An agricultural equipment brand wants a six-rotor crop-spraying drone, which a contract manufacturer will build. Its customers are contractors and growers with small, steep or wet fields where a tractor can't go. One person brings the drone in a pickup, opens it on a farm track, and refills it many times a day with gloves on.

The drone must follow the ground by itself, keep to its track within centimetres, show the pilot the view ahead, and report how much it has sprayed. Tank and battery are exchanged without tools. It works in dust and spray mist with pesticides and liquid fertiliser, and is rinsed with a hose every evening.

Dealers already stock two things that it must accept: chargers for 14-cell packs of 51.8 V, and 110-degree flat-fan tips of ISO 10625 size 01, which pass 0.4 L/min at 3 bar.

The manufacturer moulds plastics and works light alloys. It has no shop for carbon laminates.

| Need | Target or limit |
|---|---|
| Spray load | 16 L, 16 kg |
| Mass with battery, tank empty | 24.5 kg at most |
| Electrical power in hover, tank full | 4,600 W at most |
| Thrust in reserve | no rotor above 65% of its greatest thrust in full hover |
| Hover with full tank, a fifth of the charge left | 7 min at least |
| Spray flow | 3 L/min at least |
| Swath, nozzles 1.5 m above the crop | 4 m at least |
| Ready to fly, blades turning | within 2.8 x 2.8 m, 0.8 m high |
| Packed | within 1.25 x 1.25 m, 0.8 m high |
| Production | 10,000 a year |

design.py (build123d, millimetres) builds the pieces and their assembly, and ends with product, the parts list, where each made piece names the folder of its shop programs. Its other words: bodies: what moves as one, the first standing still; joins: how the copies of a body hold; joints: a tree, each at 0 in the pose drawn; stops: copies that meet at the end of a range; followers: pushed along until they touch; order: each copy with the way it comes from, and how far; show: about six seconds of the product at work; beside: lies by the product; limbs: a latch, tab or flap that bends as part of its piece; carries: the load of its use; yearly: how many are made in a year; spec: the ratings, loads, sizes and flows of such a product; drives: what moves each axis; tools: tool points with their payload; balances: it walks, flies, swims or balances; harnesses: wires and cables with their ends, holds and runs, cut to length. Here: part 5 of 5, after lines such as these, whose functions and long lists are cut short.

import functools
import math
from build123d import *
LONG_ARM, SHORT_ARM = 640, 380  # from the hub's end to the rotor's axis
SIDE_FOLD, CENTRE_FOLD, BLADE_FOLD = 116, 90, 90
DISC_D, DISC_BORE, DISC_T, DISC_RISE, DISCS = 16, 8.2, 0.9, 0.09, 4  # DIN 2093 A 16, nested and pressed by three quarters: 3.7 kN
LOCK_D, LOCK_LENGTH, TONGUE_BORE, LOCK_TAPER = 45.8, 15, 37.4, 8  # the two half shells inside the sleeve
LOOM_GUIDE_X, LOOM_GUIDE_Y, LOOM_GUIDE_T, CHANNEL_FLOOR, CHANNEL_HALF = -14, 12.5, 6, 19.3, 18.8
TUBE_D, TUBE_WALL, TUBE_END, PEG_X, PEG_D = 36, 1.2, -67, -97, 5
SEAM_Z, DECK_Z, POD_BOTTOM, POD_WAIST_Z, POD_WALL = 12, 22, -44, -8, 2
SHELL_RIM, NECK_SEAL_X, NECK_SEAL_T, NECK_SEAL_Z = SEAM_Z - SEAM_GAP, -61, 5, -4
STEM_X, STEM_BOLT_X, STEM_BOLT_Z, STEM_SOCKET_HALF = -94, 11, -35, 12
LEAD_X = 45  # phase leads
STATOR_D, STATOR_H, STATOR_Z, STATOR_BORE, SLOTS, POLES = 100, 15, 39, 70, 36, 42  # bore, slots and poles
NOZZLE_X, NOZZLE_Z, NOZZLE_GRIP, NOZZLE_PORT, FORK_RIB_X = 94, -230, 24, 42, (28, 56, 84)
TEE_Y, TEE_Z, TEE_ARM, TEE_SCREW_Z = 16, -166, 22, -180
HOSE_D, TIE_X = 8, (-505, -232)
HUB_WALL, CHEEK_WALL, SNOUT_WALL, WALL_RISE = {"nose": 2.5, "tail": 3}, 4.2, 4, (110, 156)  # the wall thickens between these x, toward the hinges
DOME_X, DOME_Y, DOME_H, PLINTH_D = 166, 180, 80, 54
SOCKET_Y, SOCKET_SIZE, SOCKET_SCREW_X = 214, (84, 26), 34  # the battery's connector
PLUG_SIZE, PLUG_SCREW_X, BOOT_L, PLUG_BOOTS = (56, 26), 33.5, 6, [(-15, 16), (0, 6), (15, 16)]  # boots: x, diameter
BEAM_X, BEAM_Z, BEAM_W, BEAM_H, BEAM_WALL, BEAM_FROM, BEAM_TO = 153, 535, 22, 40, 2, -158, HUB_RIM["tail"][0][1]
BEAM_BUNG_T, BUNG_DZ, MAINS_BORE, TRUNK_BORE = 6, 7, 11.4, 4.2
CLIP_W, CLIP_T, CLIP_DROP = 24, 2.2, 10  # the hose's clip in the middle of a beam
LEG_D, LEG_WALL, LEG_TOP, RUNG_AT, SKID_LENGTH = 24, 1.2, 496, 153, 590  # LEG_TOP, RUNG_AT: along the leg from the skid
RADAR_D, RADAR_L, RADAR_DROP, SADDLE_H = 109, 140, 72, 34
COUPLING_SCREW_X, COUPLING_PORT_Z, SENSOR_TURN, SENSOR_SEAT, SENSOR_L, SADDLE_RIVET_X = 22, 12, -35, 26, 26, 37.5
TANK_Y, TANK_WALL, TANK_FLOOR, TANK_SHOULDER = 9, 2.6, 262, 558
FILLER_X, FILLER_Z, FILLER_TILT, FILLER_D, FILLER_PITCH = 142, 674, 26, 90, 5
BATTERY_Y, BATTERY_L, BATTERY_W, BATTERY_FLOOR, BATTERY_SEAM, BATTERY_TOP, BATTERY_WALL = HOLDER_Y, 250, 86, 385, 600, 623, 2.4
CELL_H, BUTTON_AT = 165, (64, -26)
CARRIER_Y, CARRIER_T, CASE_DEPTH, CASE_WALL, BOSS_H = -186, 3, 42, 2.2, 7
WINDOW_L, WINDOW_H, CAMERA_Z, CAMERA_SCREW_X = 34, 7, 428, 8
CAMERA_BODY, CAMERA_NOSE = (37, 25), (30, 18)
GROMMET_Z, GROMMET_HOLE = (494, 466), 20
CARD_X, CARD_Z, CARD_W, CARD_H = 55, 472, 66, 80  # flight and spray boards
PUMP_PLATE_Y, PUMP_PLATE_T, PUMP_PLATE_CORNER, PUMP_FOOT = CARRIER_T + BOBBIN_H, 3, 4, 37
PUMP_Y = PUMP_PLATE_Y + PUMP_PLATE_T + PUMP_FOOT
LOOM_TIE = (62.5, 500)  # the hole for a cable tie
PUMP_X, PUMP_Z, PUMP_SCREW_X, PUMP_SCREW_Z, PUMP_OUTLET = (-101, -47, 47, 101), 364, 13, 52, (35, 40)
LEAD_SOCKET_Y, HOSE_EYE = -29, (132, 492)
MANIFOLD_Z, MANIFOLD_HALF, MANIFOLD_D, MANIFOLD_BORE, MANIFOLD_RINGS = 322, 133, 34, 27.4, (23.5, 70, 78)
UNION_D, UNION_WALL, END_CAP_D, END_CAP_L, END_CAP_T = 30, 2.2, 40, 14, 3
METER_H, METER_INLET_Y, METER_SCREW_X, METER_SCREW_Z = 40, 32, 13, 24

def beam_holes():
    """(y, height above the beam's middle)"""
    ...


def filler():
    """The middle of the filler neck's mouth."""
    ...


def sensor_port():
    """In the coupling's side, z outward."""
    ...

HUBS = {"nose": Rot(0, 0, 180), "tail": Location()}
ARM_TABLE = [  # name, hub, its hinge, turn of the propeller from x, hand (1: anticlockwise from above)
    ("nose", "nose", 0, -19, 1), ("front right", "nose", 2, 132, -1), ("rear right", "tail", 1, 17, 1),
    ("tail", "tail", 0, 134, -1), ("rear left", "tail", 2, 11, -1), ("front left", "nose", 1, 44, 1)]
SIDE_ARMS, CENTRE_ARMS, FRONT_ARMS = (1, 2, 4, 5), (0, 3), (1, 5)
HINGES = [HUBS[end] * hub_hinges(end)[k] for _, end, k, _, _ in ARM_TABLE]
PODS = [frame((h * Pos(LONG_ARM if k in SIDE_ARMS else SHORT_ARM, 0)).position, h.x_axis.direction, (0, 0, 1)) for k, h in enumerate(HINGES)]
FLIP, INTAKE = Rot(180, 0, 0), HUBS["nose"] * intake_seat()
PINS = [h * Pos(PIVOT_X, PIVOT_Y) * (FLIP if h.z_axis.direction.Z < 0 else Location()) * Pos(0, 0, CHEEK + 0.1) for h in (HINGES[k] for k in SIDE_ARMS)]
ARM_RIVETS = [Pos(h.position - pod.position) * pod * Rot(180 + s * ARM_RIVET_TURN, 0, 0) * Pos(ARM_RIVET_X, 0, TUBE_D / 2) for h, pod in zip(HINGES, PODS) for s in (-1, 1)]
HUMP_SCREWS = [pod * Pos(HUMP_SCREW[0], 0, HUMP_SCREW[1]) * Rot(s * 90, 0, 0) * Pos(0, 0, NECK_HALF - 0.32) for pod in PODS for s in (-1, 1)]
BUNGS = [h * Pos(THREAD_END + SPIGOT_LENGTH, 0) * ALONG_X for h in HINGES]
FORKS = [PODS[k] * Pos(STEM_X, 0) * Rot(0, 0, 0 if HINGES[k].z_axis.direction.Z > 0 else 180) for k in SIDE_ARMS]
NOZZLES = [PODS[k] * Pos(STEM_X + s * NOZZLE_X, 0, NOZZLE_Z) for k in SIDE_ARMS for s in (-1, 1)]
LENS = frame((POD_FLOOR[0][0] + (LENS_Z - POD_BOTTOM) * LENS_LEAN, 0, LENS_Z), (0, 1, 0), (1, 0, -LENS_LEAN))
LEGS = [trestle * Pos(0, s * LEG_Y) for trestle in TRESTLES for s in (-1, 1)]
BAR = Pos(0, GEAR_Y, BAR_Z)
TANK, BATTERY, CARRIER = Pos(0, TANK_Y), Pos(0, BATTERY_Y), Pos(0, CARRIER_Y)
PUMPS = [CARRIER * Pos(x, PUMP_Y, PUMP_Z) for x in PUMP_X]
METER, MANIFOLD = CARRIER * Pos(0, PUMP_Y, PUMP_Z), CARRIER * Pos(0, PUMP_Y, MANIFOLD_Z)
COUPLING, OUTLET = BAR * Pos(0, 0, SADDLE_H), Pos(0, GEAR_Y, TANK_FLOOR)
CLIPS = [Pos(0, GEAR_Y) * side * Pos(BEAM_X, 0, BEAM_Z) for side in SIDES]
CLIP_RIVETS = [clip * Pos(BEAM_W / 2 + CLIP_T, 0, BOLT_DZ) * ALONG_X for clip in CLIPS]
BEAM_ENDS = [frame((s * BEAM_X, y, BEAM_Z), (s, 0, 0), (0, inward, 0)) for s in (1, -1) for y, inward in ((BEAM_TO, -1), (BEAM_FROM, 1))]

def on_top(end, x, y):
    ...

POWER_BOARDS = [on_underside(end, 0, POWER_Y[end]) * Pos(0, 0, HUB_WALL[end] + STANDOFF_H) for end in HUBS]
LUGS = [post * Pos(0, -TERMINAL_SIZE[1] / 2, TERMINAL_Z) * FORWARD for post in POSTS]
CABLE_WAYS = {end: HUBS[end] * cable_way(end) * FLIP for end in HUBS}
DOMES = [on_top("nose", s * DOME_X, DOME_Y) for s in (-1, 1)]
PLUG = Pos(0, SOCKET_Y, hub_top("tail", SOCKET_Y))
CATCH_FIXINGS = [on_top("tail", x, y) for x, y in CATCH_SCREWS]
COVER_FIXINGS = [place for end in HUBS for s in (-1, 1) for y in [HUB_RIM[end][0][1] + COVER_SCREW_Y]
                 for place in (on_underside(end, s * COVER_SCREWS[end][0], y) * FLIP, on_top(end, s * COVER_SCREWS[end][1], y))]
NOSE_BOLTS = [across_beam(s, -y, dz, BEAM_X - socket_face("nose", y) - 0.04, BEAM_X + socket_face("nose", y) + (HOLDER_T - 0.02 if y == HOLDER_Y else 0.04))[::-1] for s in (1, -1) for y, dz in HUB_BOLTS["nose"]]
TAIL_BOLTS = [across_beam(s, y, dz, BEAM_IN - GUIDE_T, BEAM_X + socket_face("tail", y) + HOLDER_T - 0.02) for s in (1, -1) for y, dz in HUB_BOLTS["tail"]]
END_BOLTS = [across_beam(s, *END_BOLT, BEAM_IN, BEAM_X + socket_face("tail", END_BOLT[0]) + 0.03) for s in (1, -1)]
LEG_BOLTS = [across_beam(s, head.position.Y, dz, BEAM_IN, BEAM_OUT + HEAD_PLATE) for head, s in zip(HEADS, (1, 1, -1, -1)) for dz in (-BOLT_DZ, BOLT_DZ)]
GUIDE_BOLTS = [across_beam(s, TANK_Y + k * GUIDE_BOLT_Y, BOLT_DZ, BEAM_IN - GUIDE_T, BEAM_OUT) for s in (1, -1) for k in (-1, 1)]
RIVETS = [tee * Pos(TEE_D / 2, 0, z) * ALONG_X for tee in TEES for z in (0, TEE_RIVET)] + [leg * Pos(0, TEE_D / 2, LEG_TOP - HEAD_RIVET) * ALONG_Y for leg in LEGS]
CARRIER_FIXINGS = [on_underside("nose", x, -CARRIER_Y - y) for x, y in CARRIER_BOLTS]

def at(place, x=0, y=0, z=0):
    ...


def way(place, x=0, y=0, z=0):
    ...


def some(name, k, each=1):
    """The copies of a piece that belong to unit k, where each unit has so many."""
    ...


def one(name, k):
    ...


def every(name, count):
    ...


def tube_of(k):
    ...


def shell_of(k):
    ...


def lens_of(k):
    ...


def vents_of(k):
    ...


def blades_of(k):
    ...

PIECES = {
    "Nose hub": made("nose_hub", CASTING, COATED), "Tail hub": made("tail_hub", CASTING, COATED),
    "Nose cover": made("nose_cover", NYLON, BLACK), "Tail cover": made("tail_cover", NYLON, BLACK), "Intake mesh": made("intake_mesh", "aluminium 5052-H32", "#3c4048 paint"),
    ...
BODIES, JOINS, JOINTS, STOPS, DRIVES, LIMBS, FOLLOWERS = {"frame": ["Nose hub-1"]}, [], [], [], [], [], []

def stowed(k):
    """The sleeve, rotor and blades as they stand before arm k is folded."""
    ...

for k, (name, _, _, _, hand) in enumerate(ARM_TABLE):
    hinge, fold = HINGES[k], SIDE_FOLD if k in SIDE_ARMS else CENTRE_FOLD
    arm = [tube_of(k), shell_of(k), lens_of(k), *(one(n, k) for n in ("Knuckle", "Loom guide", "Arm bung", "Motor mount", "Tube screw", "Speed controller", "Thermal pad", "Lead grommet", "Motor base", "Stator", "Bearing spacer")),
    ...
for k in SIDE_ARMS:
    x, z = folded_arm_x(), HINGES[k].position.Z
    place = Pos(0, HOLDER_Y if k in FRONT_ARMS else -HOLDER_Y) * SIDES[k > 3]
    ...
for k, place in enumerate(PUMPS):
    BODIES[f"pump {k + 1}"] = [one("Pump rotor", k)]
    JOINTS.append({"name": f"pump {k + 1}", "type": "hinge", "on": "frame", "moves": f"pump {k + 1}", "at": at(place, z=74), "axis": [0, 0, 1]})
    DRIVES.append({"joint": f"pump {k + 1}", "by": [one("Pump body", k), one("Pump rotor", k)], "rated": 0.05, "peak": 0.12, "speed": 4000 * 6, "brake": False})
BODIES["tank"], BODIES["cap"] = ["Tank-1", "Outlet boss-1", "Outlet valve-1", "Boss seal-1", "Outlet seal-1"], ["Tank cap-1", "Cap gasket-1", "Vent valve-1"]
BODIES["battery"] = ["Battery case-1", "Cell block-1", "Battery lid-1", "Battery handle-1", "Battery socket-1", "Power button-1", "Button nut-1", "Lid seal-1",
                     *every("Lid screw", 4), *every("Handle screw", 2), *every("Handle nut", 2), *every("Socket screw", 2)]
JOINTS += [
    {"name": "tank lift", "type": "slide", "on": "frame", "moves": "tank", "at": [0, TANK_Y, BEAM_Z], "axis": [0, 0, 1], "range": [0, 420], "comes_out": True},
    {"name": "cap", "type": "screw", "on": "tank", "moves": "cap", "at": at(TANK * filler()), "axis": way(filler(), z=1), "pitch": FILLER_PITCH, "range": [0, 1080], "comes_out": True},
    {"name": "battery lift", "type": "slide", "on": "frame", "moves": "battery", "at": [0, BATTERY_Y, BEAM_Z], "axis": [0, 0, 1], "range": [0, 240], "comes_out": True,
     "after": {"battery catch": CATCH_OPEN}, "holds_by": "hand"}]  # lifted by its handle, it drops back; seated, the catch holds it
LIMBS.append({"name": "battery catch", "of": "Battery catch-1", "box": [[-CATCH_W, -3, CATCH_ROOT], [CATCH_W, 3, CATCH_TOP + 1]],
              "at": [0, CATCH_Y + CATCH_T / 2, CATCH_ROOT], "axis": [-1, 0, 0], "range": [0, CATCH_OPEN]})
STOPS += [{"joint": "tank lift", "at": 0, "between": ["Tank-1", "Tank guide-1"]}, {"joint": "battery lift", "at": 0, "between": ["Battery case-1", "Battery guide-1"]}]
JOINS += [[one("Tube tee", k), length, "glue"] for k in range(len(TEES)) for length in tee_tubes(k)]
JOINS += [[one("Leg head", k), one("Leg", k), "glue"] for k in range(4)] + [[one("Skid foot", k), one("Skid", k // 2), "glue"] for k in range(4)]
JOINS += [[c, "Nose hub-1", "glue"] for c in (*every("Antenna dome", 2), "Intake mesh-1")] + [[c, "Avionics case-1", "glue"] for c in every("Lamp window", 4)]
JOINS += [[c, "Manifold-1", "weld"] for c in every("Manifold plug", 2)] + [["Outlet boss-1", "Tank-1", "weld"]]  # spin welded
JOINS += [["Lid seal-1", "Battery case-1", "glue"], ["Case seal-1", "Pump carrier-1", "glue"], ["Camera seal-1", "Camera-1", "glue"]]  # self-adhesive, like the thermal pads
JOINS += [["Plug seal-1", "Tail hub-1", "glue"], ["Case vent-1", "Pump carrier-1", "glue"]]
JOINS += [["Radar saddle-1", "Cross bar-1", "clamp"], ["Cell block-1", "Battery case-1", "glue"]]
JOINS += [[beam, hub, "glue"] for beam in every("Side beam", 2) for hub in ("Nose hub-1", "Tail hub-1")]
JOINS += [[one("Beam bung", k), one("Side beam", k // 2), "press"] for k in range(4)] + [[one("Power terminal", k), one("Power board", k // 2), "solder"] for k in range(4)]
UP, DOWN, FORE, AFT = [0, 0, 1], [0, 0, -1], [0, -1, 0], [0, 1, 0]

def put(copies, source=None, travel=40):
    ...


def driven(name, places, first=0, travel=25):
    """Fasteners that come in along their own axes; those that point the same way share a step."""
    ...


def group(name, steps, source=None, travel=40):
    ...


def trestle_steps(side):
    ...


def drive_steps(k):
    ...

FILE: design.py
def arm_steps(k):
    """An arm is built and wired on the bench; its controller is soldered while it is held off the mount."""
    hinge, out = HINGES[k], way(HINGES[k], x=1)
    steps = [put(one("Knuckle", k)), put(one("Arm bung", k), out), put(one("Lock sleeve", k), out, 125), put(tube_of(k), out, 75), *driven("Arm rivet", ARM_RIVETS[2 * k:2 * k + 2], 2 * k),
             *group(f"drive {k + 1}", drive_steps(k), UP), put(one("Tube screw", k), UP), put(one("Neck seal", k), DOWN), put(one("Loom guide", k), way(hinge, y=-1)),
             put(one("Speed controller", k), DOWN), put(some("Controller screw", k, 4), DOWN), *pod_steps(k)]
    if k in SIDE_ARMS:
        j = SIDE_ARMS.index(k)
        path = [[(LOCK_LENGTH + 2) * v for v in out], [40 * v for v in way(hinge, y=1)], [70 * v for v in out]]
        return [{"group": f"arm {k + 1}", "steps": steps}, {"put": [f"@arm {k + 1}"], "path": path}, put(one("Hinge pin", j), way(PINS[j], z=1), 65), put(one("Hinge clip", j), out, 12)]
    j, head, tip = CENTRE_ARMS.index(k), way(hinge, z=1), way(hinge, z=-1)
    return [*group(f"arm {k + 1}", steps, out, 70), put(some("Friction washer", j, 2), DOWN, 25), put(one("Pivot bolt", j), head, 75),
            *(put(c, tip, 20) for c in (*some("Disc spring", j, DISCS), one("Pivot nut", j)))]


def pod_steps(k):
    shell = [put(shell_of(k)), put(lens_of(k), way(PODS[k] * LENS, z=1), 10), put(vents_of(k), UP, 60)]
    if k in FRONT_ARMS:
        shell += [put(one("Rod antenna", FRONT_ARMS.index(k)), DOWN), put(one("Rod antenna nut", FRONT_ARMS.index(k)), UP, 60)]
    steps = [*group(f"shell {k + 1}", shell, DOWN), put(some("Neck screw", k, 4), UP), put(some("Rim screw", k, 2), DOWN), *driven("Hump screw", HUMP_SCREWS[2 * k:2 * k + 2], 2 * k)]
    if k in SIDE_ARMS:
        j = SIDE_ARMS.index(k)
        face, back = way(FORKS[j], y=-1), way(FORKS[j], y=1)
        fork = [put(one("Nozzle fork", j)), *(put([one(n, 2 * j + i) for n in ("Nozzle body", "Nozzle valve cap", "Nozzle tip cap")], DOWN) for i in (0, 1)),
                put(some("Nozzle nut", j, 2), UP, 22), put(some("Union nut", j, 2), UP, 15), put(one("Hose tee", j), face), put(one("Tee screw", j), face)]
        steps += [*group(f"fork {j + 1}", fork, DOWN), put(some("Stem bolt", j, 2), face), put(some("Stem nut", j, 2), back)]
    return steps


def propeller_steps(k):
    washers = some("Blade washer", k, 4)
    return [put(copies, UP) for copies in (some("Blade bush", k, 2), washers[::2], blades_of(k), some("Friction ring", k, 2), washers[1::2], one("Blade plate", k), some("Blade bolt", k, 2))]


def bolted(name, pairs, nut, first_nut=0):
    return driven(name, [head for head, _ in pairs], travel=50) + driven(nut, [tail for _, tail in pairs], first_nut, 12)


def under_roof(screw, nut, place):
    """Two screws through the tail hub's roof; their nuts come in through its open side."""
    return [put(every(screw, 2), way(place, z=1), 18), {"put": every(nut, 2), "path": [[15 * v for v in way(place, z=-1)], [0, -60, 0]]}]


def power_steps(k):
    place = POWER_BOARDS[k]
    above, below = way(place, z=1), way(place, z=-1)
    board = [put(one("Power board", k)), put(some("Power terminal", k, 2), above), put(some("Standoff", k, 4), below), put(some("Power board screw", k, 4), above)]
    return [*group(f"power board {k + 1}", board, way(place, y=-1), 70), put(some("Standoff screw", k, 4), below, 12),
            {"put": some("Terminal screw", k, 2), "path": [[25 * v for v in way(place, y=-1)], [0, 0, 160]]}]


PUMP_MODULE = [
    put("Pump plate-1"), *(step for k in range(4) for step in group(f"pump {k + 1}", [put([one("Pump body", k), one("Pump rotor", k)]), put(one("Port seal", k), DOWN, 15)], AFT, 60)),
    put(every("Pump screw", 8), FORE), *group("flowmeter", [put("Flowmeter-1"), put("Port seal-5", DOWN, 15)], AFT, 80), put(every("Meter screw", 2), FORE),
    *group("manifold", [put("Manifold-1"), put("Manifold plug-1", [-1, 0, 0], 20), put("Manifold plug-2", [1, 0, 0], 20)], DOWN),
    put("Manifold cradle-1", DOWN, 70), put(every("Cradle screw", 2), DOWN)]
PUMP_GROUP = [
    put([*every("Grommet", 2), "Case vent-1"], FORE, 15), put("Camera-1", FORE), put(every("Camera screw", 2), AFT), put(every("Pump mount", 4), AFT), put(every("Mount screw", 4), FORE),
    *group("flight board", [put("Flight board-1"), put(every("Board damper", 4), FORE, 10)], FORE, 50), put(every("Damper screw", 4), FORE),
    put("Spray board-1", FORE, 50), put(every("Card screw", 4), FORE), *group("pumps", PUMP_MODULE, AFT),
    {"put": every("Mount nut", 4)[1::2], "path": [[0, 130, 0], [0, 0, 250]]}, {"put": every("Mount nut", 4)[::2], "path": [[0, 8, 0], [0, 0, -110]]}]
BATTERY_LID = [put("Battery lid-1"), put("Battery handle-1", UP), put(every("Handle nut", 2), AFT, 20), put(every("Handle screw", 2), DOWN), put("Power button-1", UP), put("Button nut-1", DOWN)]
TAIL_HUB = [put("Tail hub-1"), put("Battery catch-1", UP), *under_roof("Catch screw", "Catch nut", CATCH_FIXINGS[0]),
            put("Plug seal-1", UP), *group("battery plug", [put("Battery plug-1"), put(every("Plug damper", 2), UP, 10)], UP), *under_roof("Plug screw", "Socket nut", PLUG)]
REMOTE_UNIT = [*(f"Remote {name}-1" for name in ("controller", "handle", "display", "screen")), *(c for name in ("grip", "gimbal", "stick", "aerial") for c in every(f"Remote {name}", 2))]
ORDER = [
    *group("right trestle", trestle_steps(0)), put("Cross bar-1", [-1, 0, 0]), *group("left trestle", trestle_steps(1), [-1, 0, 0]), *driven("Blind rivet", RIVETS),
    put("Radar saddle-1", UP), put(every("Saddle rivet", 2), UP), put("Radar-1", DOWN, 25), put(every("Radar screw", 4), UP),
    put("Tank coupling-1", UP), put(every("Coupling screw", 2), UP, 60), put("Level sensor-1", way(sensor_port(), z=1), 15),
    *(step for k in range(2) for step in group(f"beam {k + 1}", [put(one("Side beam", k)), put(some("Beam spacer", k, len(beam_holes())), [1, 0, 0], 25)], UP, 50)),
    *bolted("Leg bolt", LEG_BOLTS, "Frame nut", 8), put(every("Tank guide", 2), UP, 50), *bolted("Guide bolt", GUIDE_BOLTS, "Guide nut"),
    *(put(one("Hose clip", k), way(clip, x=1)) for k, clip in enumerate(CLIPS)), *driven("Clip rivet", CLIP_RIVETS),
    *driven("Beam bung", [place * FLIP for place in BEAM_ENDS], travel=15),  # round the leads, which are drawn through the beams before the hubs go on
    *group("tail hub", TAIL_HUB, AFT, 80), put("Nose hub-1", FORE, 90), *bolted("End bolt", END_BOLTS, "Frame nut", 16),
    *(put(f"{end.capitalize()} grommet-1", way(place, z=1), 15) for end, place in CABLE_WAYS.items()),
    *(put(one("Lower arm holder", k), [s, 0, 0]) for k, s in enumerate((1, -1))),
    *(step for k, name in enumerate(("Nose bolt", "Holder bolt")) for step in driven(name, [p for p, _ in NOSE_BOLTS[k::2]], travel=50)), *driven("Frame nut", [p for _, p in NOSE_BOLTS], 0, 12),
    put(every("Positioning antenna", 2), way(DOMES[0], z=1)), put(every("Antenna nut", 2), way(DOMES[0], z=-1), 12), put(every("Antenna dome", 2), way(DOMES[0], z=1), 80),
    put("Pump carrier-1", DOWN), put(every("Carrier bolt", 4), way(CARRIER_FIXINGS[0], z=-1)), {"put": every("Carrier nut", 4), "path": [[15 * v for v in way(CARRIER_FIXINGS[0], z=1)], [0, 110, 0]]},
    *power_steps(0), *power_steps(1), *PUMP_GROUP,
    *(step for k in range(6) for step in arm_steps(k)),
    put("Intake mesh-1", FORE, 30), put("Nose cover-1", AFT, 14), put("Tail cover-1", FORE, 20), *driven("Cover screw", COVER_FIXINGS, travel=12),
    put(["Case seal-1", "Camera seal-1"], FORE, 50), *group("avionics case", [put("Avionics case-1"), put(every("Lamp window", 4), AFT, 50)], FORE, 50), put(every("Case screw", 4), FORE, 50),
    *(put(one(n, k), [s * side, 0, 0]) for n, side in (("Battery guide", -1), ("Upper arm holder", 1)) for k, s in enumerate((1, -1))),
    *({"put": some("Tail bolt", k, 2), "path": [[-62 * s, 0, 0], [0, 0, 200]]} for k, s in enumerate((1, -1))), *driven("Frame nut", [p for _, p in TAIL_BOLTS], 4, 12),
    *(step for k in range(6) for step in propeller_steps(k)),
    *group("tank", [put("Tank-1"), put("Outlet boss-1", DOWN), *group("outlet", [put("Outlet valve-1"), put("Boss seal-1", UP, 50), put("Outlet seal-1", DOWN, 15)], DOWN, 50),
                    {"group": "cap", "steps": [put("Tank cap-1"), put(["Cap gasket-1", "Vent valve-1"], way(filler(), z=-1))]},
                    {**put("@cap", way(filler(), z=1), 20), "lead": FILLER_PITCH, "at": at(TANK * filler())}], UP, 480),
    *group("battery", [put("Battery case-1"), put("Cell block-1", UP, 230), put("Lid seal-1", UP), put("Battery socket-1", UP), *group("battery lid", BATTERY_LID, UP),
                       put([*every("Socket screw", 2), *every("Lid screw", 4)], UP)], UP, 310),
    put(REMOTE_UNIT, UP)]


# ---- Wiring and hoses
# Rails: VBAT, 51.8 V from the cell block through its protection board and slow 250 A fuse; 89 A in loaded hover and 257 A for 30 s at full thrust, half to each power board.
#        The pack switches on only while the plug bridges its presence pin, and reports cells, charge and heat by "Battery data".
#        12 V and 3.3 V are made on each speed controller and on the spray board, 5 V and 3.3 V on the flight board (1 A converters).
# Rotors: a 50 A speed controller under each motor, 15 A in hover and 43 A at full thrust, fed by "<arm> loom" (silicone AWG12, XT60) behind a slow 40 A fuse of its own;
#         "<arm> phases" go on to the stator. Each has its own PWM line, and the rotors' CAN bus (250 kbit/s) as a second way. They are sensorless and have no brake.
# Accessories: battery, radar and spray board share a second CAN bus. Both buses and the PWM lines reach the power boards in the screened cables of "Avionics loom".
# Pumps (0.5 A each, fused at 1 A), flowmeter and level sensor: spray board, "Pump loom". Flight and spray boards: 3 A outlets of the nose power board, "Avionics loom".
#         Antennas and compasses: flight board, "Aerial leads". Radar: 3 A outlet of the tail power board, "Radar lead". Camera: flight board, "Camera lead".
# Stop: the remote controller stops the rotors; the power button opens the protection board's switch, which cuts every drive.
# The hubs drain freely: their boards are dipped in a thick coat, and their plugs are the sealed kinds (M8, XT60 with a gasket).
#         The antennas' small plugs are coated once they are plugged in.
# The holds named "glue" are sealant, potted round the leads where they pass a grommet
def end(copy, by, place, point, out, row=None, **more):
    return {"on": copy, "by": by, "at": at(place, *point), "out": way(place, *out), **({"row": way(place, *row)} if row else {}), **more}


def plug(copy, number):
    return {"board": copy, "ref": f"J{number}"}


def hold(place, point, along, **how):
    return {**how, "at": at(place, *point), "along": way(place, *along)}


def led(place, *points):
    return [at(place, *p) for p in points]


def screened(start, finish, d, cores, area=0.08, amps=0.05):
    """A cable of twisted pairs. cores: the nets from pin 1 on, None for a pin that stays free."""
    colours = ("white", "brown", "green", "yellow", "grey", "pink", "blue", "red")
    return {"kind": f"{len(cores)}x{area} screened twisted pair robot cable", "d": d, "from": start, "to": finish,
            "cores": [[net, str(n), str(n), colour, amps if n < 3 else 0.05] for n, (net, colour) in enumerate(zip(cores, colours), 1) if net]}


def labelled(copy, number, **more):
    return {**plug(copy, number), "keyed": "by label", **more}


def later(copy, ends):
    return {name: {**one_end, "after": copy} for name, one_end in ends.items()}


def aerial_joint(k, mate, outward):
    s = 1 if ARM_TABLE[k][2] == 1 else -1
    return {"by": "SMA", "at": at(HUBS["nose"], s * 95, 165, 612), "out": way(HUBS["nose"], s * outward), "mates": mate}


HERE = Location()
LOOM_WAYS = {  # the fork, the way on from it and the slack beyond; lengths from the power plug, from the signal plug, and to the hinge
    ("nose", False): ([(26, 152, 608), (-0.4, 1, 0.1), (8, 195, 608), (0, 250, 556)], (79, 51, 172)),
    ("nose", True): ([(98, 150, 604), (0.75, 1, 0), (138, 200, 603)], (80, 57, 188)),
    ("tail", False): ([(2, 232, 562), (-0.65, 0.55, -0.5), (-8, 250, 536)], (71, 59, 90)),
    ("tail", True): ([(106, 215, 546), (0.55, -0.1, -0.83), (130, 211, 503), (170, 208, 488)], (62, 65, 170))}


def arm_loom(k):
    name, hub, j, _, _ = ARM_TABLE[k]
    board, controller = one("Power board", hub == "tail"), one("Speed controller", k)
    hung = one("Hinge pin", SIDE_ARMS.index(k)) if j else one("Pivot bolt", CENTRE_ARMS.index(k))
    points, (power, bus, hinge) = LOOM_WAYS[hub, j > 0]
    fork, along, *slack = [(-x if j == 2 else x, y, z) for x, y, z in points]
    loom = {"name": f"{name.capitalize()} loom", "after": one("Loom guide", k),
            "ends": {"power": labelled(board, 3 + j, after=hung), "bus": labelled(board, 6 + j, after=hung), "supply": plug(controller, 1), "command": plug(controller, 2)},
            "holds": {"fork": hold(HUBS[hub], fork, along), "guide": hold(HINGES[k], (LOOM_GUIDE_X, LOOM_GUIDE_Y, 0), (1, 0, 0), by=one("Loom guide", k)),
                      "seal": hold(PODS[k], (NECK_SEAL_X, 0, NECK_SEAL_Z), (1, 0, 0), by=one("Neck seal", k))},
            "runs": [["power", power, "fork"], ["bus", bus, "fork"], {"via": ["fork", hinge, *led(HUBS[hub], *slack), "guide"], "cover": "braid"},
                     {"via": ["guide", (LONG_ARM if j else SHORT_ARM) - 46, at(BUNGS[k]), "seal"], "cover": "braid"},
                     ["seal", 72, at(PODS[k], -32, 14, -20), "supply"], ["seal", 84, at(PODS[k], -22, -10, -20), "command"]],
            "wires": [[f"ARM{j + 1}>VBAT", "power.2", "supply.1", "AWG12 red silicone", 20], ["GND>RETURN", "power.1", "supply.2", "AWG12 black silicone", 20]],
            "cables": [screened("bus", "command", 3, [f"PWM{j + 1}>PWM", "GND", "CANH", "CANL"])]}
    if k in FRONT_ARMS:
        n = FRONT_ARMS.index(k)
        loom["ends"].update(joint={**aerial_joint(k, f"Aerial leads.aerial{2 + n}", -1), "after": hung},
                            rod=end(one("Rod antenna", n), "U.FL", PODS[k], (0, 0, POD_BOTTOM + 8), (0, 0, 1), (0, 1, 0), exit=way(PODS[k], -1)))
        loom["runs"] += [["joint", 84, "fork"], ["seal", 110, at(PODS[k], -30, 20, -32), "rod"]]
        loom["cables"].append({"kind": "coax 1.13", "d": 1.13, "from": "joint", "to": "rod"})
    return loom


def phase_leads(k):
    return {"name": f"{ARM_TABLE[k][0].capitalize()} phases", "after": one("Loom guide", k),
            "ends": {"stator": end(one("Stator", k), "lead", PODS[k], (LEAD_X, 0, STATOR_Z - 3), (0, 0, -1), (0, -1, 0), pitch=3.8), "bridge": plug(one("Speed controller", k), 3)},
            "holds": {"deck": hold(PODS[k], (LEAD_X, 0, DECK_Z - POD_WALL), (0, 0, -1), by="glue", on=one("Lead grommet", k))},
            "runs": [["stator", 16, "deck", 105, at(PODS[k], LEAD_X - 12, 0, -28), "bridge"]],
            "wires": [[net, f"stator.{n}", f"bridge.{n}", f"AWG14 {colour} silicone", 25] for n, (net, colour) in enumerate((("U", "blue"), ("V", "yellow"), ("W", "black")), 1)]}


def beam_holds(k):
    """The bungs at the two ends of a beam."""
    return {name: hold(BEAM_ENDS[2 * k + j], (0, (2 * k - 1) * BUNG_DZ, BEAM_BUNG_T / 2), (0, 0, 1), by=one("Beam bung", 2 * k + j), after=one("Beam bung", 2 * k + j))
            for j, name in enumerate(("aft", "fore"))}


def battery_leads(name, k, boot, after, runs, holds):
    ends = {pole: end(one("Power terminal", 2 * k + j), "ring M5", LUGS[2 * k + j], (0, 0, 0), (0, 1, 0), (0, 0, 1), after=one("Standoff screw", 4 * k)) for j, pole in enumerate(("plus", "minus"))}
    return {"name": name, "after": after, "holds": holds, "runs": runs,
            "ends": {"plug": end("Battery plug-1", "lead", PLUG, (PLUG_BOOTS[boot][0], 0, -BOOT_L), (0, 0, -1), (1, 0, 0), pitch=7.6), **ends},
            "wires": [["VBAT", "plug.1", "plus.1", "AWG8 red silicone", 61], ["GND", "plug.2", "minus.1", "AWG8 black silicone", 61]]}


def pump_wires(k):
    nets = [*((f"PUMP{n}", "GND", f"SPEED{n}", f"TACHO{n}") for n in range(1, 5)), ("+12V", "GND", "METER_RX", "METER_TX"), ("+12V", "GND", "LEVEL")][k]
    return [[net, f"board.{4 * k + n}", f"unit{k + 1}.{n}", f"AWG26 {colour}", 0.5 if n < 3 and k < 4 else 0.1] for n, (net, colour) in enumerate(zip(nets, ("red", "black", "blue", "white")), 1)]


def pump_run(x):
    """The outer pumps' leads are tied clear of the inner pumps' motors."""
    s = 1 if x > 0 else -1
    if abs(x) < LOOM_TIE[0]:
        return [76, *led(CARRIER, (s * 26, LOOM_Y, 474))]
    return [101, *led(CARRIER, (s * 9, LOOM_Y - 4, 486), (s * 36, LOOM_Y - 5, 503)), f"ear{s}", 75]


def hose(name, colour, d, start, finish, run, holds=None):
    return {"name": name, "ends": {"in": start, "out": finish}, "holds": holds or {}, "runs": [["in", *run, "out"]],
            "cables": [{"kind": f"{colour} PU hose {d}x{5 if d == HOSE_D else 9}", "d": d, "from": "in", "to": "out"}]}


def delivery_hose(j):
    k, under = SIDE_ARMS[j], -(TUBE_D + HOSE_D) / 2 - 0.3
    s, front = 1 if k < 3 else -1, k in FRONT_ARMS
    pump = PUMP_X.index(s * PUMP_X[3 if front else 2])
    holds = {f"arm{n}": hold(PODS[k] * Rot(-55 * HINGES[k].z_axis.direction.Z, 0, 0), (x, 0, under), (1, 0, 0), tie=tube_of(k)) for n, x in enumerate(TIE_X)}
    loop = led(PODS[k], *((x, -y * HINGES[k].z_axis.direction.Z, z) for x, y, z in ((-135, 29, -24), (STEM_X + 12, 22, -75))))
    if front:
        holds["eye"] = hold(CARRIER, (s * HOSE_EYE[0], CARRIER_T / 2, HOSE_EYE[1]), (0, -1, 0), by="Pump carrier-1")
        run = [161, [s * 108, -104, 462], "eye", 315, [s * 175, -252, 535], [s * 270, -242, 570]]
    else:
        holds["clip"] = hold(CLIPS[s < 0], (0, 0, -BEAM_H / 2 - CLIP_DROP), (0, 1, 0), by=one("Hose clip", s < 0))
        holds.update({f"beam{n}": hold(HERE, (s * (BEAM_X - 3), y, BEAM_Z - (BEAM_H + HOSE_D) / 2 - 0.3), (0, 1, 0), tie=one("Side beam", s < 0)) for n, y in enumerate((-44, 82))})
        run = [214, [s * 62, -98, 480], [s * 125, -90, 504], "beam0", 65, "clip", 63, "beam1", 350, [s * 160, 135, 480], [s * 205, 175, 446], [s * 285, 230, 452]]
    return hose(f"{ARM_TABLE[k][0].capitalize()} hose", ("yellow" if s > 0 else "green") if front else "black", HOSE_D, end(one("Pump body", pump), "fitting", PUMPS[pump], (0, *PUMP_OUTLET), (0, 0, 1)),
                end(one("Hose tee", j), "fitting", FORKS[j], (0, -TEE_Y, TEE_Z + TEE_ARM), (0, 0, 1)), [*run, "arm0", TIE_X[1] - TIE_X[0], "arm1", 255, *loop], holds)


def nozzle_hose(n):
    j = n // 2
    s = math.copysign(1, (NOZZLES[n].position - FORKS[j].position).dot(FORKS[j].x_axis.direction))
    return hose(f"Nozzle hose {n + 1}", "yellow" if SIDE_ARMS[j] in FRONT_ARMS else "black", HOSE_D, end(one("Hose tee", j), "fitting", FORKS[j], (s * TEE_ARM, -TEE_Y, TEE_Z), (s, 0, 0)),
                end(one("Nozzle body", n), "fitting", NOZZLES[n], (0, 0, NOZZLE_PORT), (0, 0, 1)), [97])


CELL_TOP, LOOM_Y = BATTERY_FLOOR + BATTERY_WALL + CELL_H + 8, PUMP_Y + LEAD_SOCKET_Y
HARNESSES = [
    *(arm_loom(k) for k in range(6)), *(phase_leads(k) for k in range(6)),
    battery_leads("Tail battery leads", 1, 0, "Standoff screw-8", [["plug", 71, "plus"], ["plug", 71, "minus"]], {}),
    battery_leads("Nose battery leads", 0, 2, "Clip rivet-2", [
        {"via": ["plug", 190, [50, 228, 540], [120, 234, 532], "aft", 350, "fore", 255, [146, -186, 575], [112, -150, 604], [80, -102, 612], "fork"], "cover": "braid"}, ["fork", 55, "plus"], ["fork", 69, "minus"]],
        {**beam_holds(0), "fork": hold(HERE, (48, -96, 600), (-1, 0, -0.5))}),
    {"name": "Battery data", "after": "Standoff screw-8", "runs": [["plug", 57, "outlet"]], "cables": [screened("plug", "outlet", 3, [None, "GND", "AUXH", "AUXL"])],
     "ends": {"plug": end("Battery plug-1", "lead", PLUG, (0, 0, -BOOT_L), (0, 0, -1), (0, 1, 0), pitch=0.8), "outlet": labelled("Power board-2", 10)}},
    {"name": "Avionics loom", "after": "Clip rivet-2",
     "ends": later("Card screw-1", {**{f"outlet{n}": labelled("Power board-1", 9 + n) for n in (1, 2)}, "flight": labelled("Flight board-1", 1), "spray": labelled("Spray board-1", 1),
                                    **{f"hub{n}": labelled(one("Power board", n), 9) for n in range(2)}, **{f"command{n}": labelled("Flight board-1", 3 + n) for n in range(2)}}),
     "holds": {"crown": hold(CABLE_WAYS["nose"], (0, 3.6, 0), (0, 0, 1), by="glue", on="Nose grommet-1", after="Card screw-1"),
               "case": hold(CARRIER, (0, 0, GROMMET_Z[0] - 2.8), (0, -1, 0), by="glue", on="Grommet-1", after="Card screw-1"), **beam_holds(1)},
     "runs": [["outlet1", 130, [4, -144, 608], "crown"], ["outlet2", 135, [20, -140, 604], "crown"], ["hub0", 140, [10, -142, 610], "crown"], ["crown", 55, "case"],
              ["hub1", 175, [-60, 238, 560], [-125, 234, 532], "aft", 350, "fore", 250, [-140, -184, 560], [-40, -170, 568], "crown"],
              ["case", 97, "flight"], ["case", 96, "spray"], ["case", 85, "command0"], ["case", 108, "command1"]],
     "cables": [screened("outlet1", "flight", 3.6, ["FUSED1>VBAT", "GND", None, None], 0.25, 0.3), screened("outlet2", "spray", 3.6, ["FUSED2>VBAT", "GND", "AUXH", "AUXL"], 0.25, 2),
                *(screened(f"command{n}", f"hub{n}", 3.8, ["CANH", "CANL", "AUXH", "AUXL", *(f"ROTOR{3 * n + j}>PWM{j}" for j in (1, 2, 3)), "GND"]) for n in range(2))]},

    {"name": "Aerial leads", "after": "Card screw-1",
     "ends": {**{f"socket{n}": labelled("Flight board-1", 7 + n, exit=[DOWN, UP, [1, 0, 0], [1, 0, 0]][n]) for n in range(4)}, **{f"port{n}": labelled("Flight board-1", 5 + n) for n in range(2)},
              **{f"aerial{n}": end(one("Positioning antenna", n), "U.FL", DOMES[n], (0, 2.2, -12), (0, 0, -1), (0, 1, 0), exit=way(DOMES[n], 1 - 2 * n)) for n in range(2)},
              **{f"compass{n}": end(one("Positioning antenna", n), "JST SH 4", DOMES[n], (0, -2.2, -12), (0, 0, -1), (1, 0, 0)) for n in range(2)},
              **{f"aerial{2 + n}": aerial_joint(k, f"{ARM_TABLE[k][0].capitalize()} loom.joint", 1) for n, k in enumerate(FRONT_ARMS)}},
     "holds": {"crown": hold(CABLE_WAYS["nose"], (0, -5.6, 0), (0, 0, 1), by="glue", on="Nose grommet-1"),
               "case": hold(CARRIER, (0, 0, GROMMET_Z[0] + 4.8), (0, -1, 0), by="glue", on="Grommet-1"),
               **{f"roof{n}": hold(on_top("nose", s * 104, DOME_Y), (0, 0, -HUB_WALL["nose"] - 1.8), (1, 0, 0), by="tape", on="Nose hub-1") for n, s in enumerate((-1, 1))}},
     "runs": [["crown", 41, "case"], *(["case", 100, f"socket{n}"] for n in range(4)), *(["case", 86 + 9 * n, f"port{n}"] for n in range(2)),
              *(run for n in range(2) for run in (["crown", 165, f"roof{n}", 66, f"aerial{n}"], [f"roof{n}", 85, f"compass{n}"], ["crown", 200, f"aerial{2 + n}"]))],
     "cables": [*({"kind": "coax 1.13", "d": 1.13, "from": f"socket{n}", "to": f"aerial{n}"} for n in range(4)),
                *(screened(f"port{n}", f"compass{n}", 2.4, ["+3V3", "GND", f"SCL{n + 1}", f"SDA{n + 1}"], 0.05) for n in range(2))]},
    {"name": "Pump loom", "after": "Mount nut-1",
     "ends": {"board": plug("Spray board-1", 2), "unit6": end("Level sensor-1", "M8 3", COUPLING * sensor_port(), (0, 0, SENSOR_L), (0, 0, 1), (1, 0, 0)),
              **{f"unit{k + 1}": end(copy, "M8 4", place, (0, LEAD_SOCKET_Y, z), (0, 0, 1), (1, 0, 0), keyed="by label")
                 for k, (copy, place, z) in enumerate([*((one("Pump body", k), place, PUMP_SCREW_Z + 8) for k, place in enumerate(PUMPS)), ("Flowmeter-1", METER, METER_H)])}},
     "holds": {"fan": hold(CARRIER, (0, 2, GROMMET_Z[1] - 3.6), (0, 1, 0), by="glue", on="Grommet-2"),
               "rail": hold(MANIFOLD, (PUMP_X[2], UNION_D / 2 + 2.6, MANIFOLD_D / 2 + 7), (0, 0, -1), tie="Manifold-1"),
               **{f"ear{s}": hold(CARRIER, (s * LOOM_TIE[0], PUMP_PLATE_Y + PUMP_PLATE_T + 1.7, LOOM_TIE[1] + 4.5), (1, 0, 0), tie="Pump plate-1") for s in (-1, 1)}},
     "runs": [["board", 90, at(CARRIER, CARD_X / 2, -33, GROMMET_Z[1]), "fan"],
              *({"via": ["fan", *run, f"unit{k + 1}"], "cover": "sleeve"} for k, run in enumerate([
                  *(pump_run(x) for x in PUMP_X), [40], [205, *led(CARRIER, (4, PUMP_Y, 445), (26, 92, 390)), "rail", 190, at(CARRIER, 85, 105, 262)]]))],
     "wires": [wire for k in range(6) for wire in pump_wires(k)]},
    {"name": "Camera lead", "after": "Card screw-1", "ends": {"board": plug("Flight board-1", 2), "camera": end("Camera-1", "lead", CARRIER, (-10, -27, CAMERA_Z + CAMERA_BODY[1] / 2), (0, 0, 1), (1, 0, 0), pitch=1)},
     "runs": [{"via": ["board", 45, "camera"], "cover": "twisted"}],
     "wires": [[net, f"board.{n}", f"camera.{n}", f"AWG28 {colour}", 0.2] for n, (net, colour) in enumerate((("+5V", "red"), ("GND", "black"), ("USB_DP", "green"), ("USB_DM", "white")), 1)]},
    {"name": "Radar lead", "after": "Standoff screw-8",
     "ends": {"outlet": labelled("Power board-2", 11), "radar": end("Radar-1", "lead", BAR, (-RADAR_L / 2, 0, 30 - RADAR_DROP), (-1, 0, 0), (0, 1, 0), pitch=1)},
     "holds": {"bar": hold(BAR, (-160, LEG_D / 2 + 2.4, 0), (-1, 0, 0), tie="Cross bar-1"), "floor": hold(CABLE_WAYS["tail"], (3, 0, 0), (0, 0, 1), by="glue", on="Tail grommet-1"),
               **{f"leg{n}": hold(LEGS[2], (-LEG_D / 2 - 2.4, 0, z), (0, 0, 1), tie="Leg-3") for n, z in enumerate((225, 370))}},
     "runs": [{"via": ["radar", 110, "bar", 135, "leg0", 146, "leg1", 215, [-150, 195, 440], "floor"], "cover": "braid"}, ["floor", 125, [-66, 228, 552], "outlet"]],
     "cables": [screened("outlet", "radar", 3.6, ["FUSED2>VBAT", "GND", "AUXH", "AUXL"], 0.25, 0.25)]},
    *({"name": f"Cell leads {n + 1}", "after": "Cell block-1",
       "ends": {"cells": end("Cell block-1", "solder", BATTERY, (x, 22, CELL_TOP), (0, 0, 1), (1, 0, 0), pitch=8),
                "socket": end("Battery socket-1", "solder", HERE, (x, SOCKET_Y - SOCKET_SIZE[1] / 2, BATTERY_SEAM + 10), (0, -1, 0), (1, 0, 0), pitch=8)},
       "runs": [["cells", 95, at(BATTERY, 1.8 * x, 12, BATTERY_SEAM - 8), "socket"]], "wires": [[net, f"cells.{pin}", f"socket.{pin}", f"AWG8 {colour} silicone", 61] for pin in (1, 2)]}
      for n, (x, net, colour) in enumerate(((-16, "VBAT", "red"), (16, "GND", "black")))),
    {"name": "Pack data", "after": "Cell block-1",
     "ends": {"cells": end("Cell block-1", "lead", BATTERY, (0, 22, CELL_TOP), (0, 0, 1), (1, 0, 0), pitch=2),
              "socket": end("Battery socket-1", "solder", HERE, (0, SOCKET_Y - SOCKET_SIZE[1] / 2, BATTERY_SEAM + 10), (0, -1, 0), (1, 0, 0), pitch=2.5)},
     "runs": [{"via": ["cells", 110, at(BATTERY, 0, -4, BATTERY_SEAM - 12), "socket"], "cover": "twisted"}],
     "wires": [[net, f"cells.{n}", f"socket.{n}", f"AWG26 {colour} silicone", 0.05] for n, (net, colour) in enumerate((("PRESENT", "white"), ("GND", "black"), ("AUXH", "green"), ("AUXL", "yellow")), 1)]},
    {"name": "Button leads", "after": "Cell block-1",
     "ends": {"cells": end("Cell block-1", "solder", BATTERY, (80, 0, CELL_TOP), (0, 0, 1), (1, 0, 0), pitch=3), "button": end("Power button-1", "solder", BATTERY, (*BUTTON_AT, BATTERY_TOP - 14), (0, 0, -1), (1, 0, 0), pitch=4)},
     "runs": [["cells", 100, "button"]], "wires": [[net, f"cells.{n}", f"button.{n}", "AWG26 white", 0.01] for n, net in enumerate(("WAKE", "GND"), 1)]},
    hose("Feed hose", "black", 12, end("Tank coupling-1", "fitting", COUPLING, (0, -30, COUPLING_PORT_Z), (0, -1, 0)), end("Flowmeter-1", "fitting", METER, (0, METER_INLET_Y, 0), (0, 0, -1)), [200]),
    *(delivery_hose(j) for j in range(4)), *(nozzle_hose(n) for n in range(8))]


def running(turns):
    """Rotors and pumps after so many turns of the rotors."""
    return {**{f"{name} rotor": hand * 360 * turns for name, _, _, _, hand in ARM_TABLE}, **{f"pump {k + 1}": 360 * turns for k in range(len(PUMPS))}}


def packed(turns, words):
    """The joints that these words name, as they stand for transport after so many turns of the rotors."""
    still = running(turns)
    return {joint: still.get(joint, 0) + value for k in range(len(ARM_TABLE)) for joint, value in stowed(k).items() if any(word in joint for word in words)}


def folded(arms):
    return {f"{ARM_TABLE[k][0]} fold": SIDE_FOLD if k in SIDE_ARMS else CENTRE_FOLD for k in arms}


FLOWS = [{"of": "water", "bar": 0.05, "in": at(TANK * filler(), z=-10), "out": at(COUPLING, 0, -28, COUPLING_PORT_Z)},
         *({"of": "water", "bar": 0.05, "in": at(METER, 0, METER_INLET_Y, 2), "out": at(place, z=3), "bore": 4} for place in PUMPS)]
product = {
    "name": "Six-rotor crop spraying drone, 16 litres",
    "yearly": 10000,
    "pieces": PIECES, "bodies": BODIES, "joins": JOINS, "joints": JOINTS, "stops": STOPS, "drives": DRIVES, "limbs": LIMBS, "followers": FOLLOWERS,
    "order": ORDER, "harnesses": HARNESSES,
    "balances": True,
    "beside": REMOTE_UNIT,
    "tools": [{"on": "Tank-1", "at": [0, TANK_Y, 480], "payload_kg": 16}],
    "carries": [{"on": ["Tank-1"], "newtons": 160}],
    "show": [{"light": True, "seconds": 0.3}, {"move": running(8), "seconds": 3.2, "steady": True}, {"move": packed(9, ["rotor"]), "seconds": 0.6},
             {"move": packed(9, ["blade", "sleeve"]), "seconds": 0.7}, {"move": folded((0, 2, 3, 4)), "seconds": 0.9}, {"move": folded(FRONT_ARMS), "seconds": 0.9}],
    "spec": {"grams": 24500 + 1100,  # the aircraft with its battery and an empty tank, and the remote controller
             "volts": 51.8, "watts": 4600, "flows": FLOWS,
             "loads": [{"on": one("Motor base", k), "newtons": 132, "way": UP} for k in range(4)]},  # a rotor's greatest thrust
}
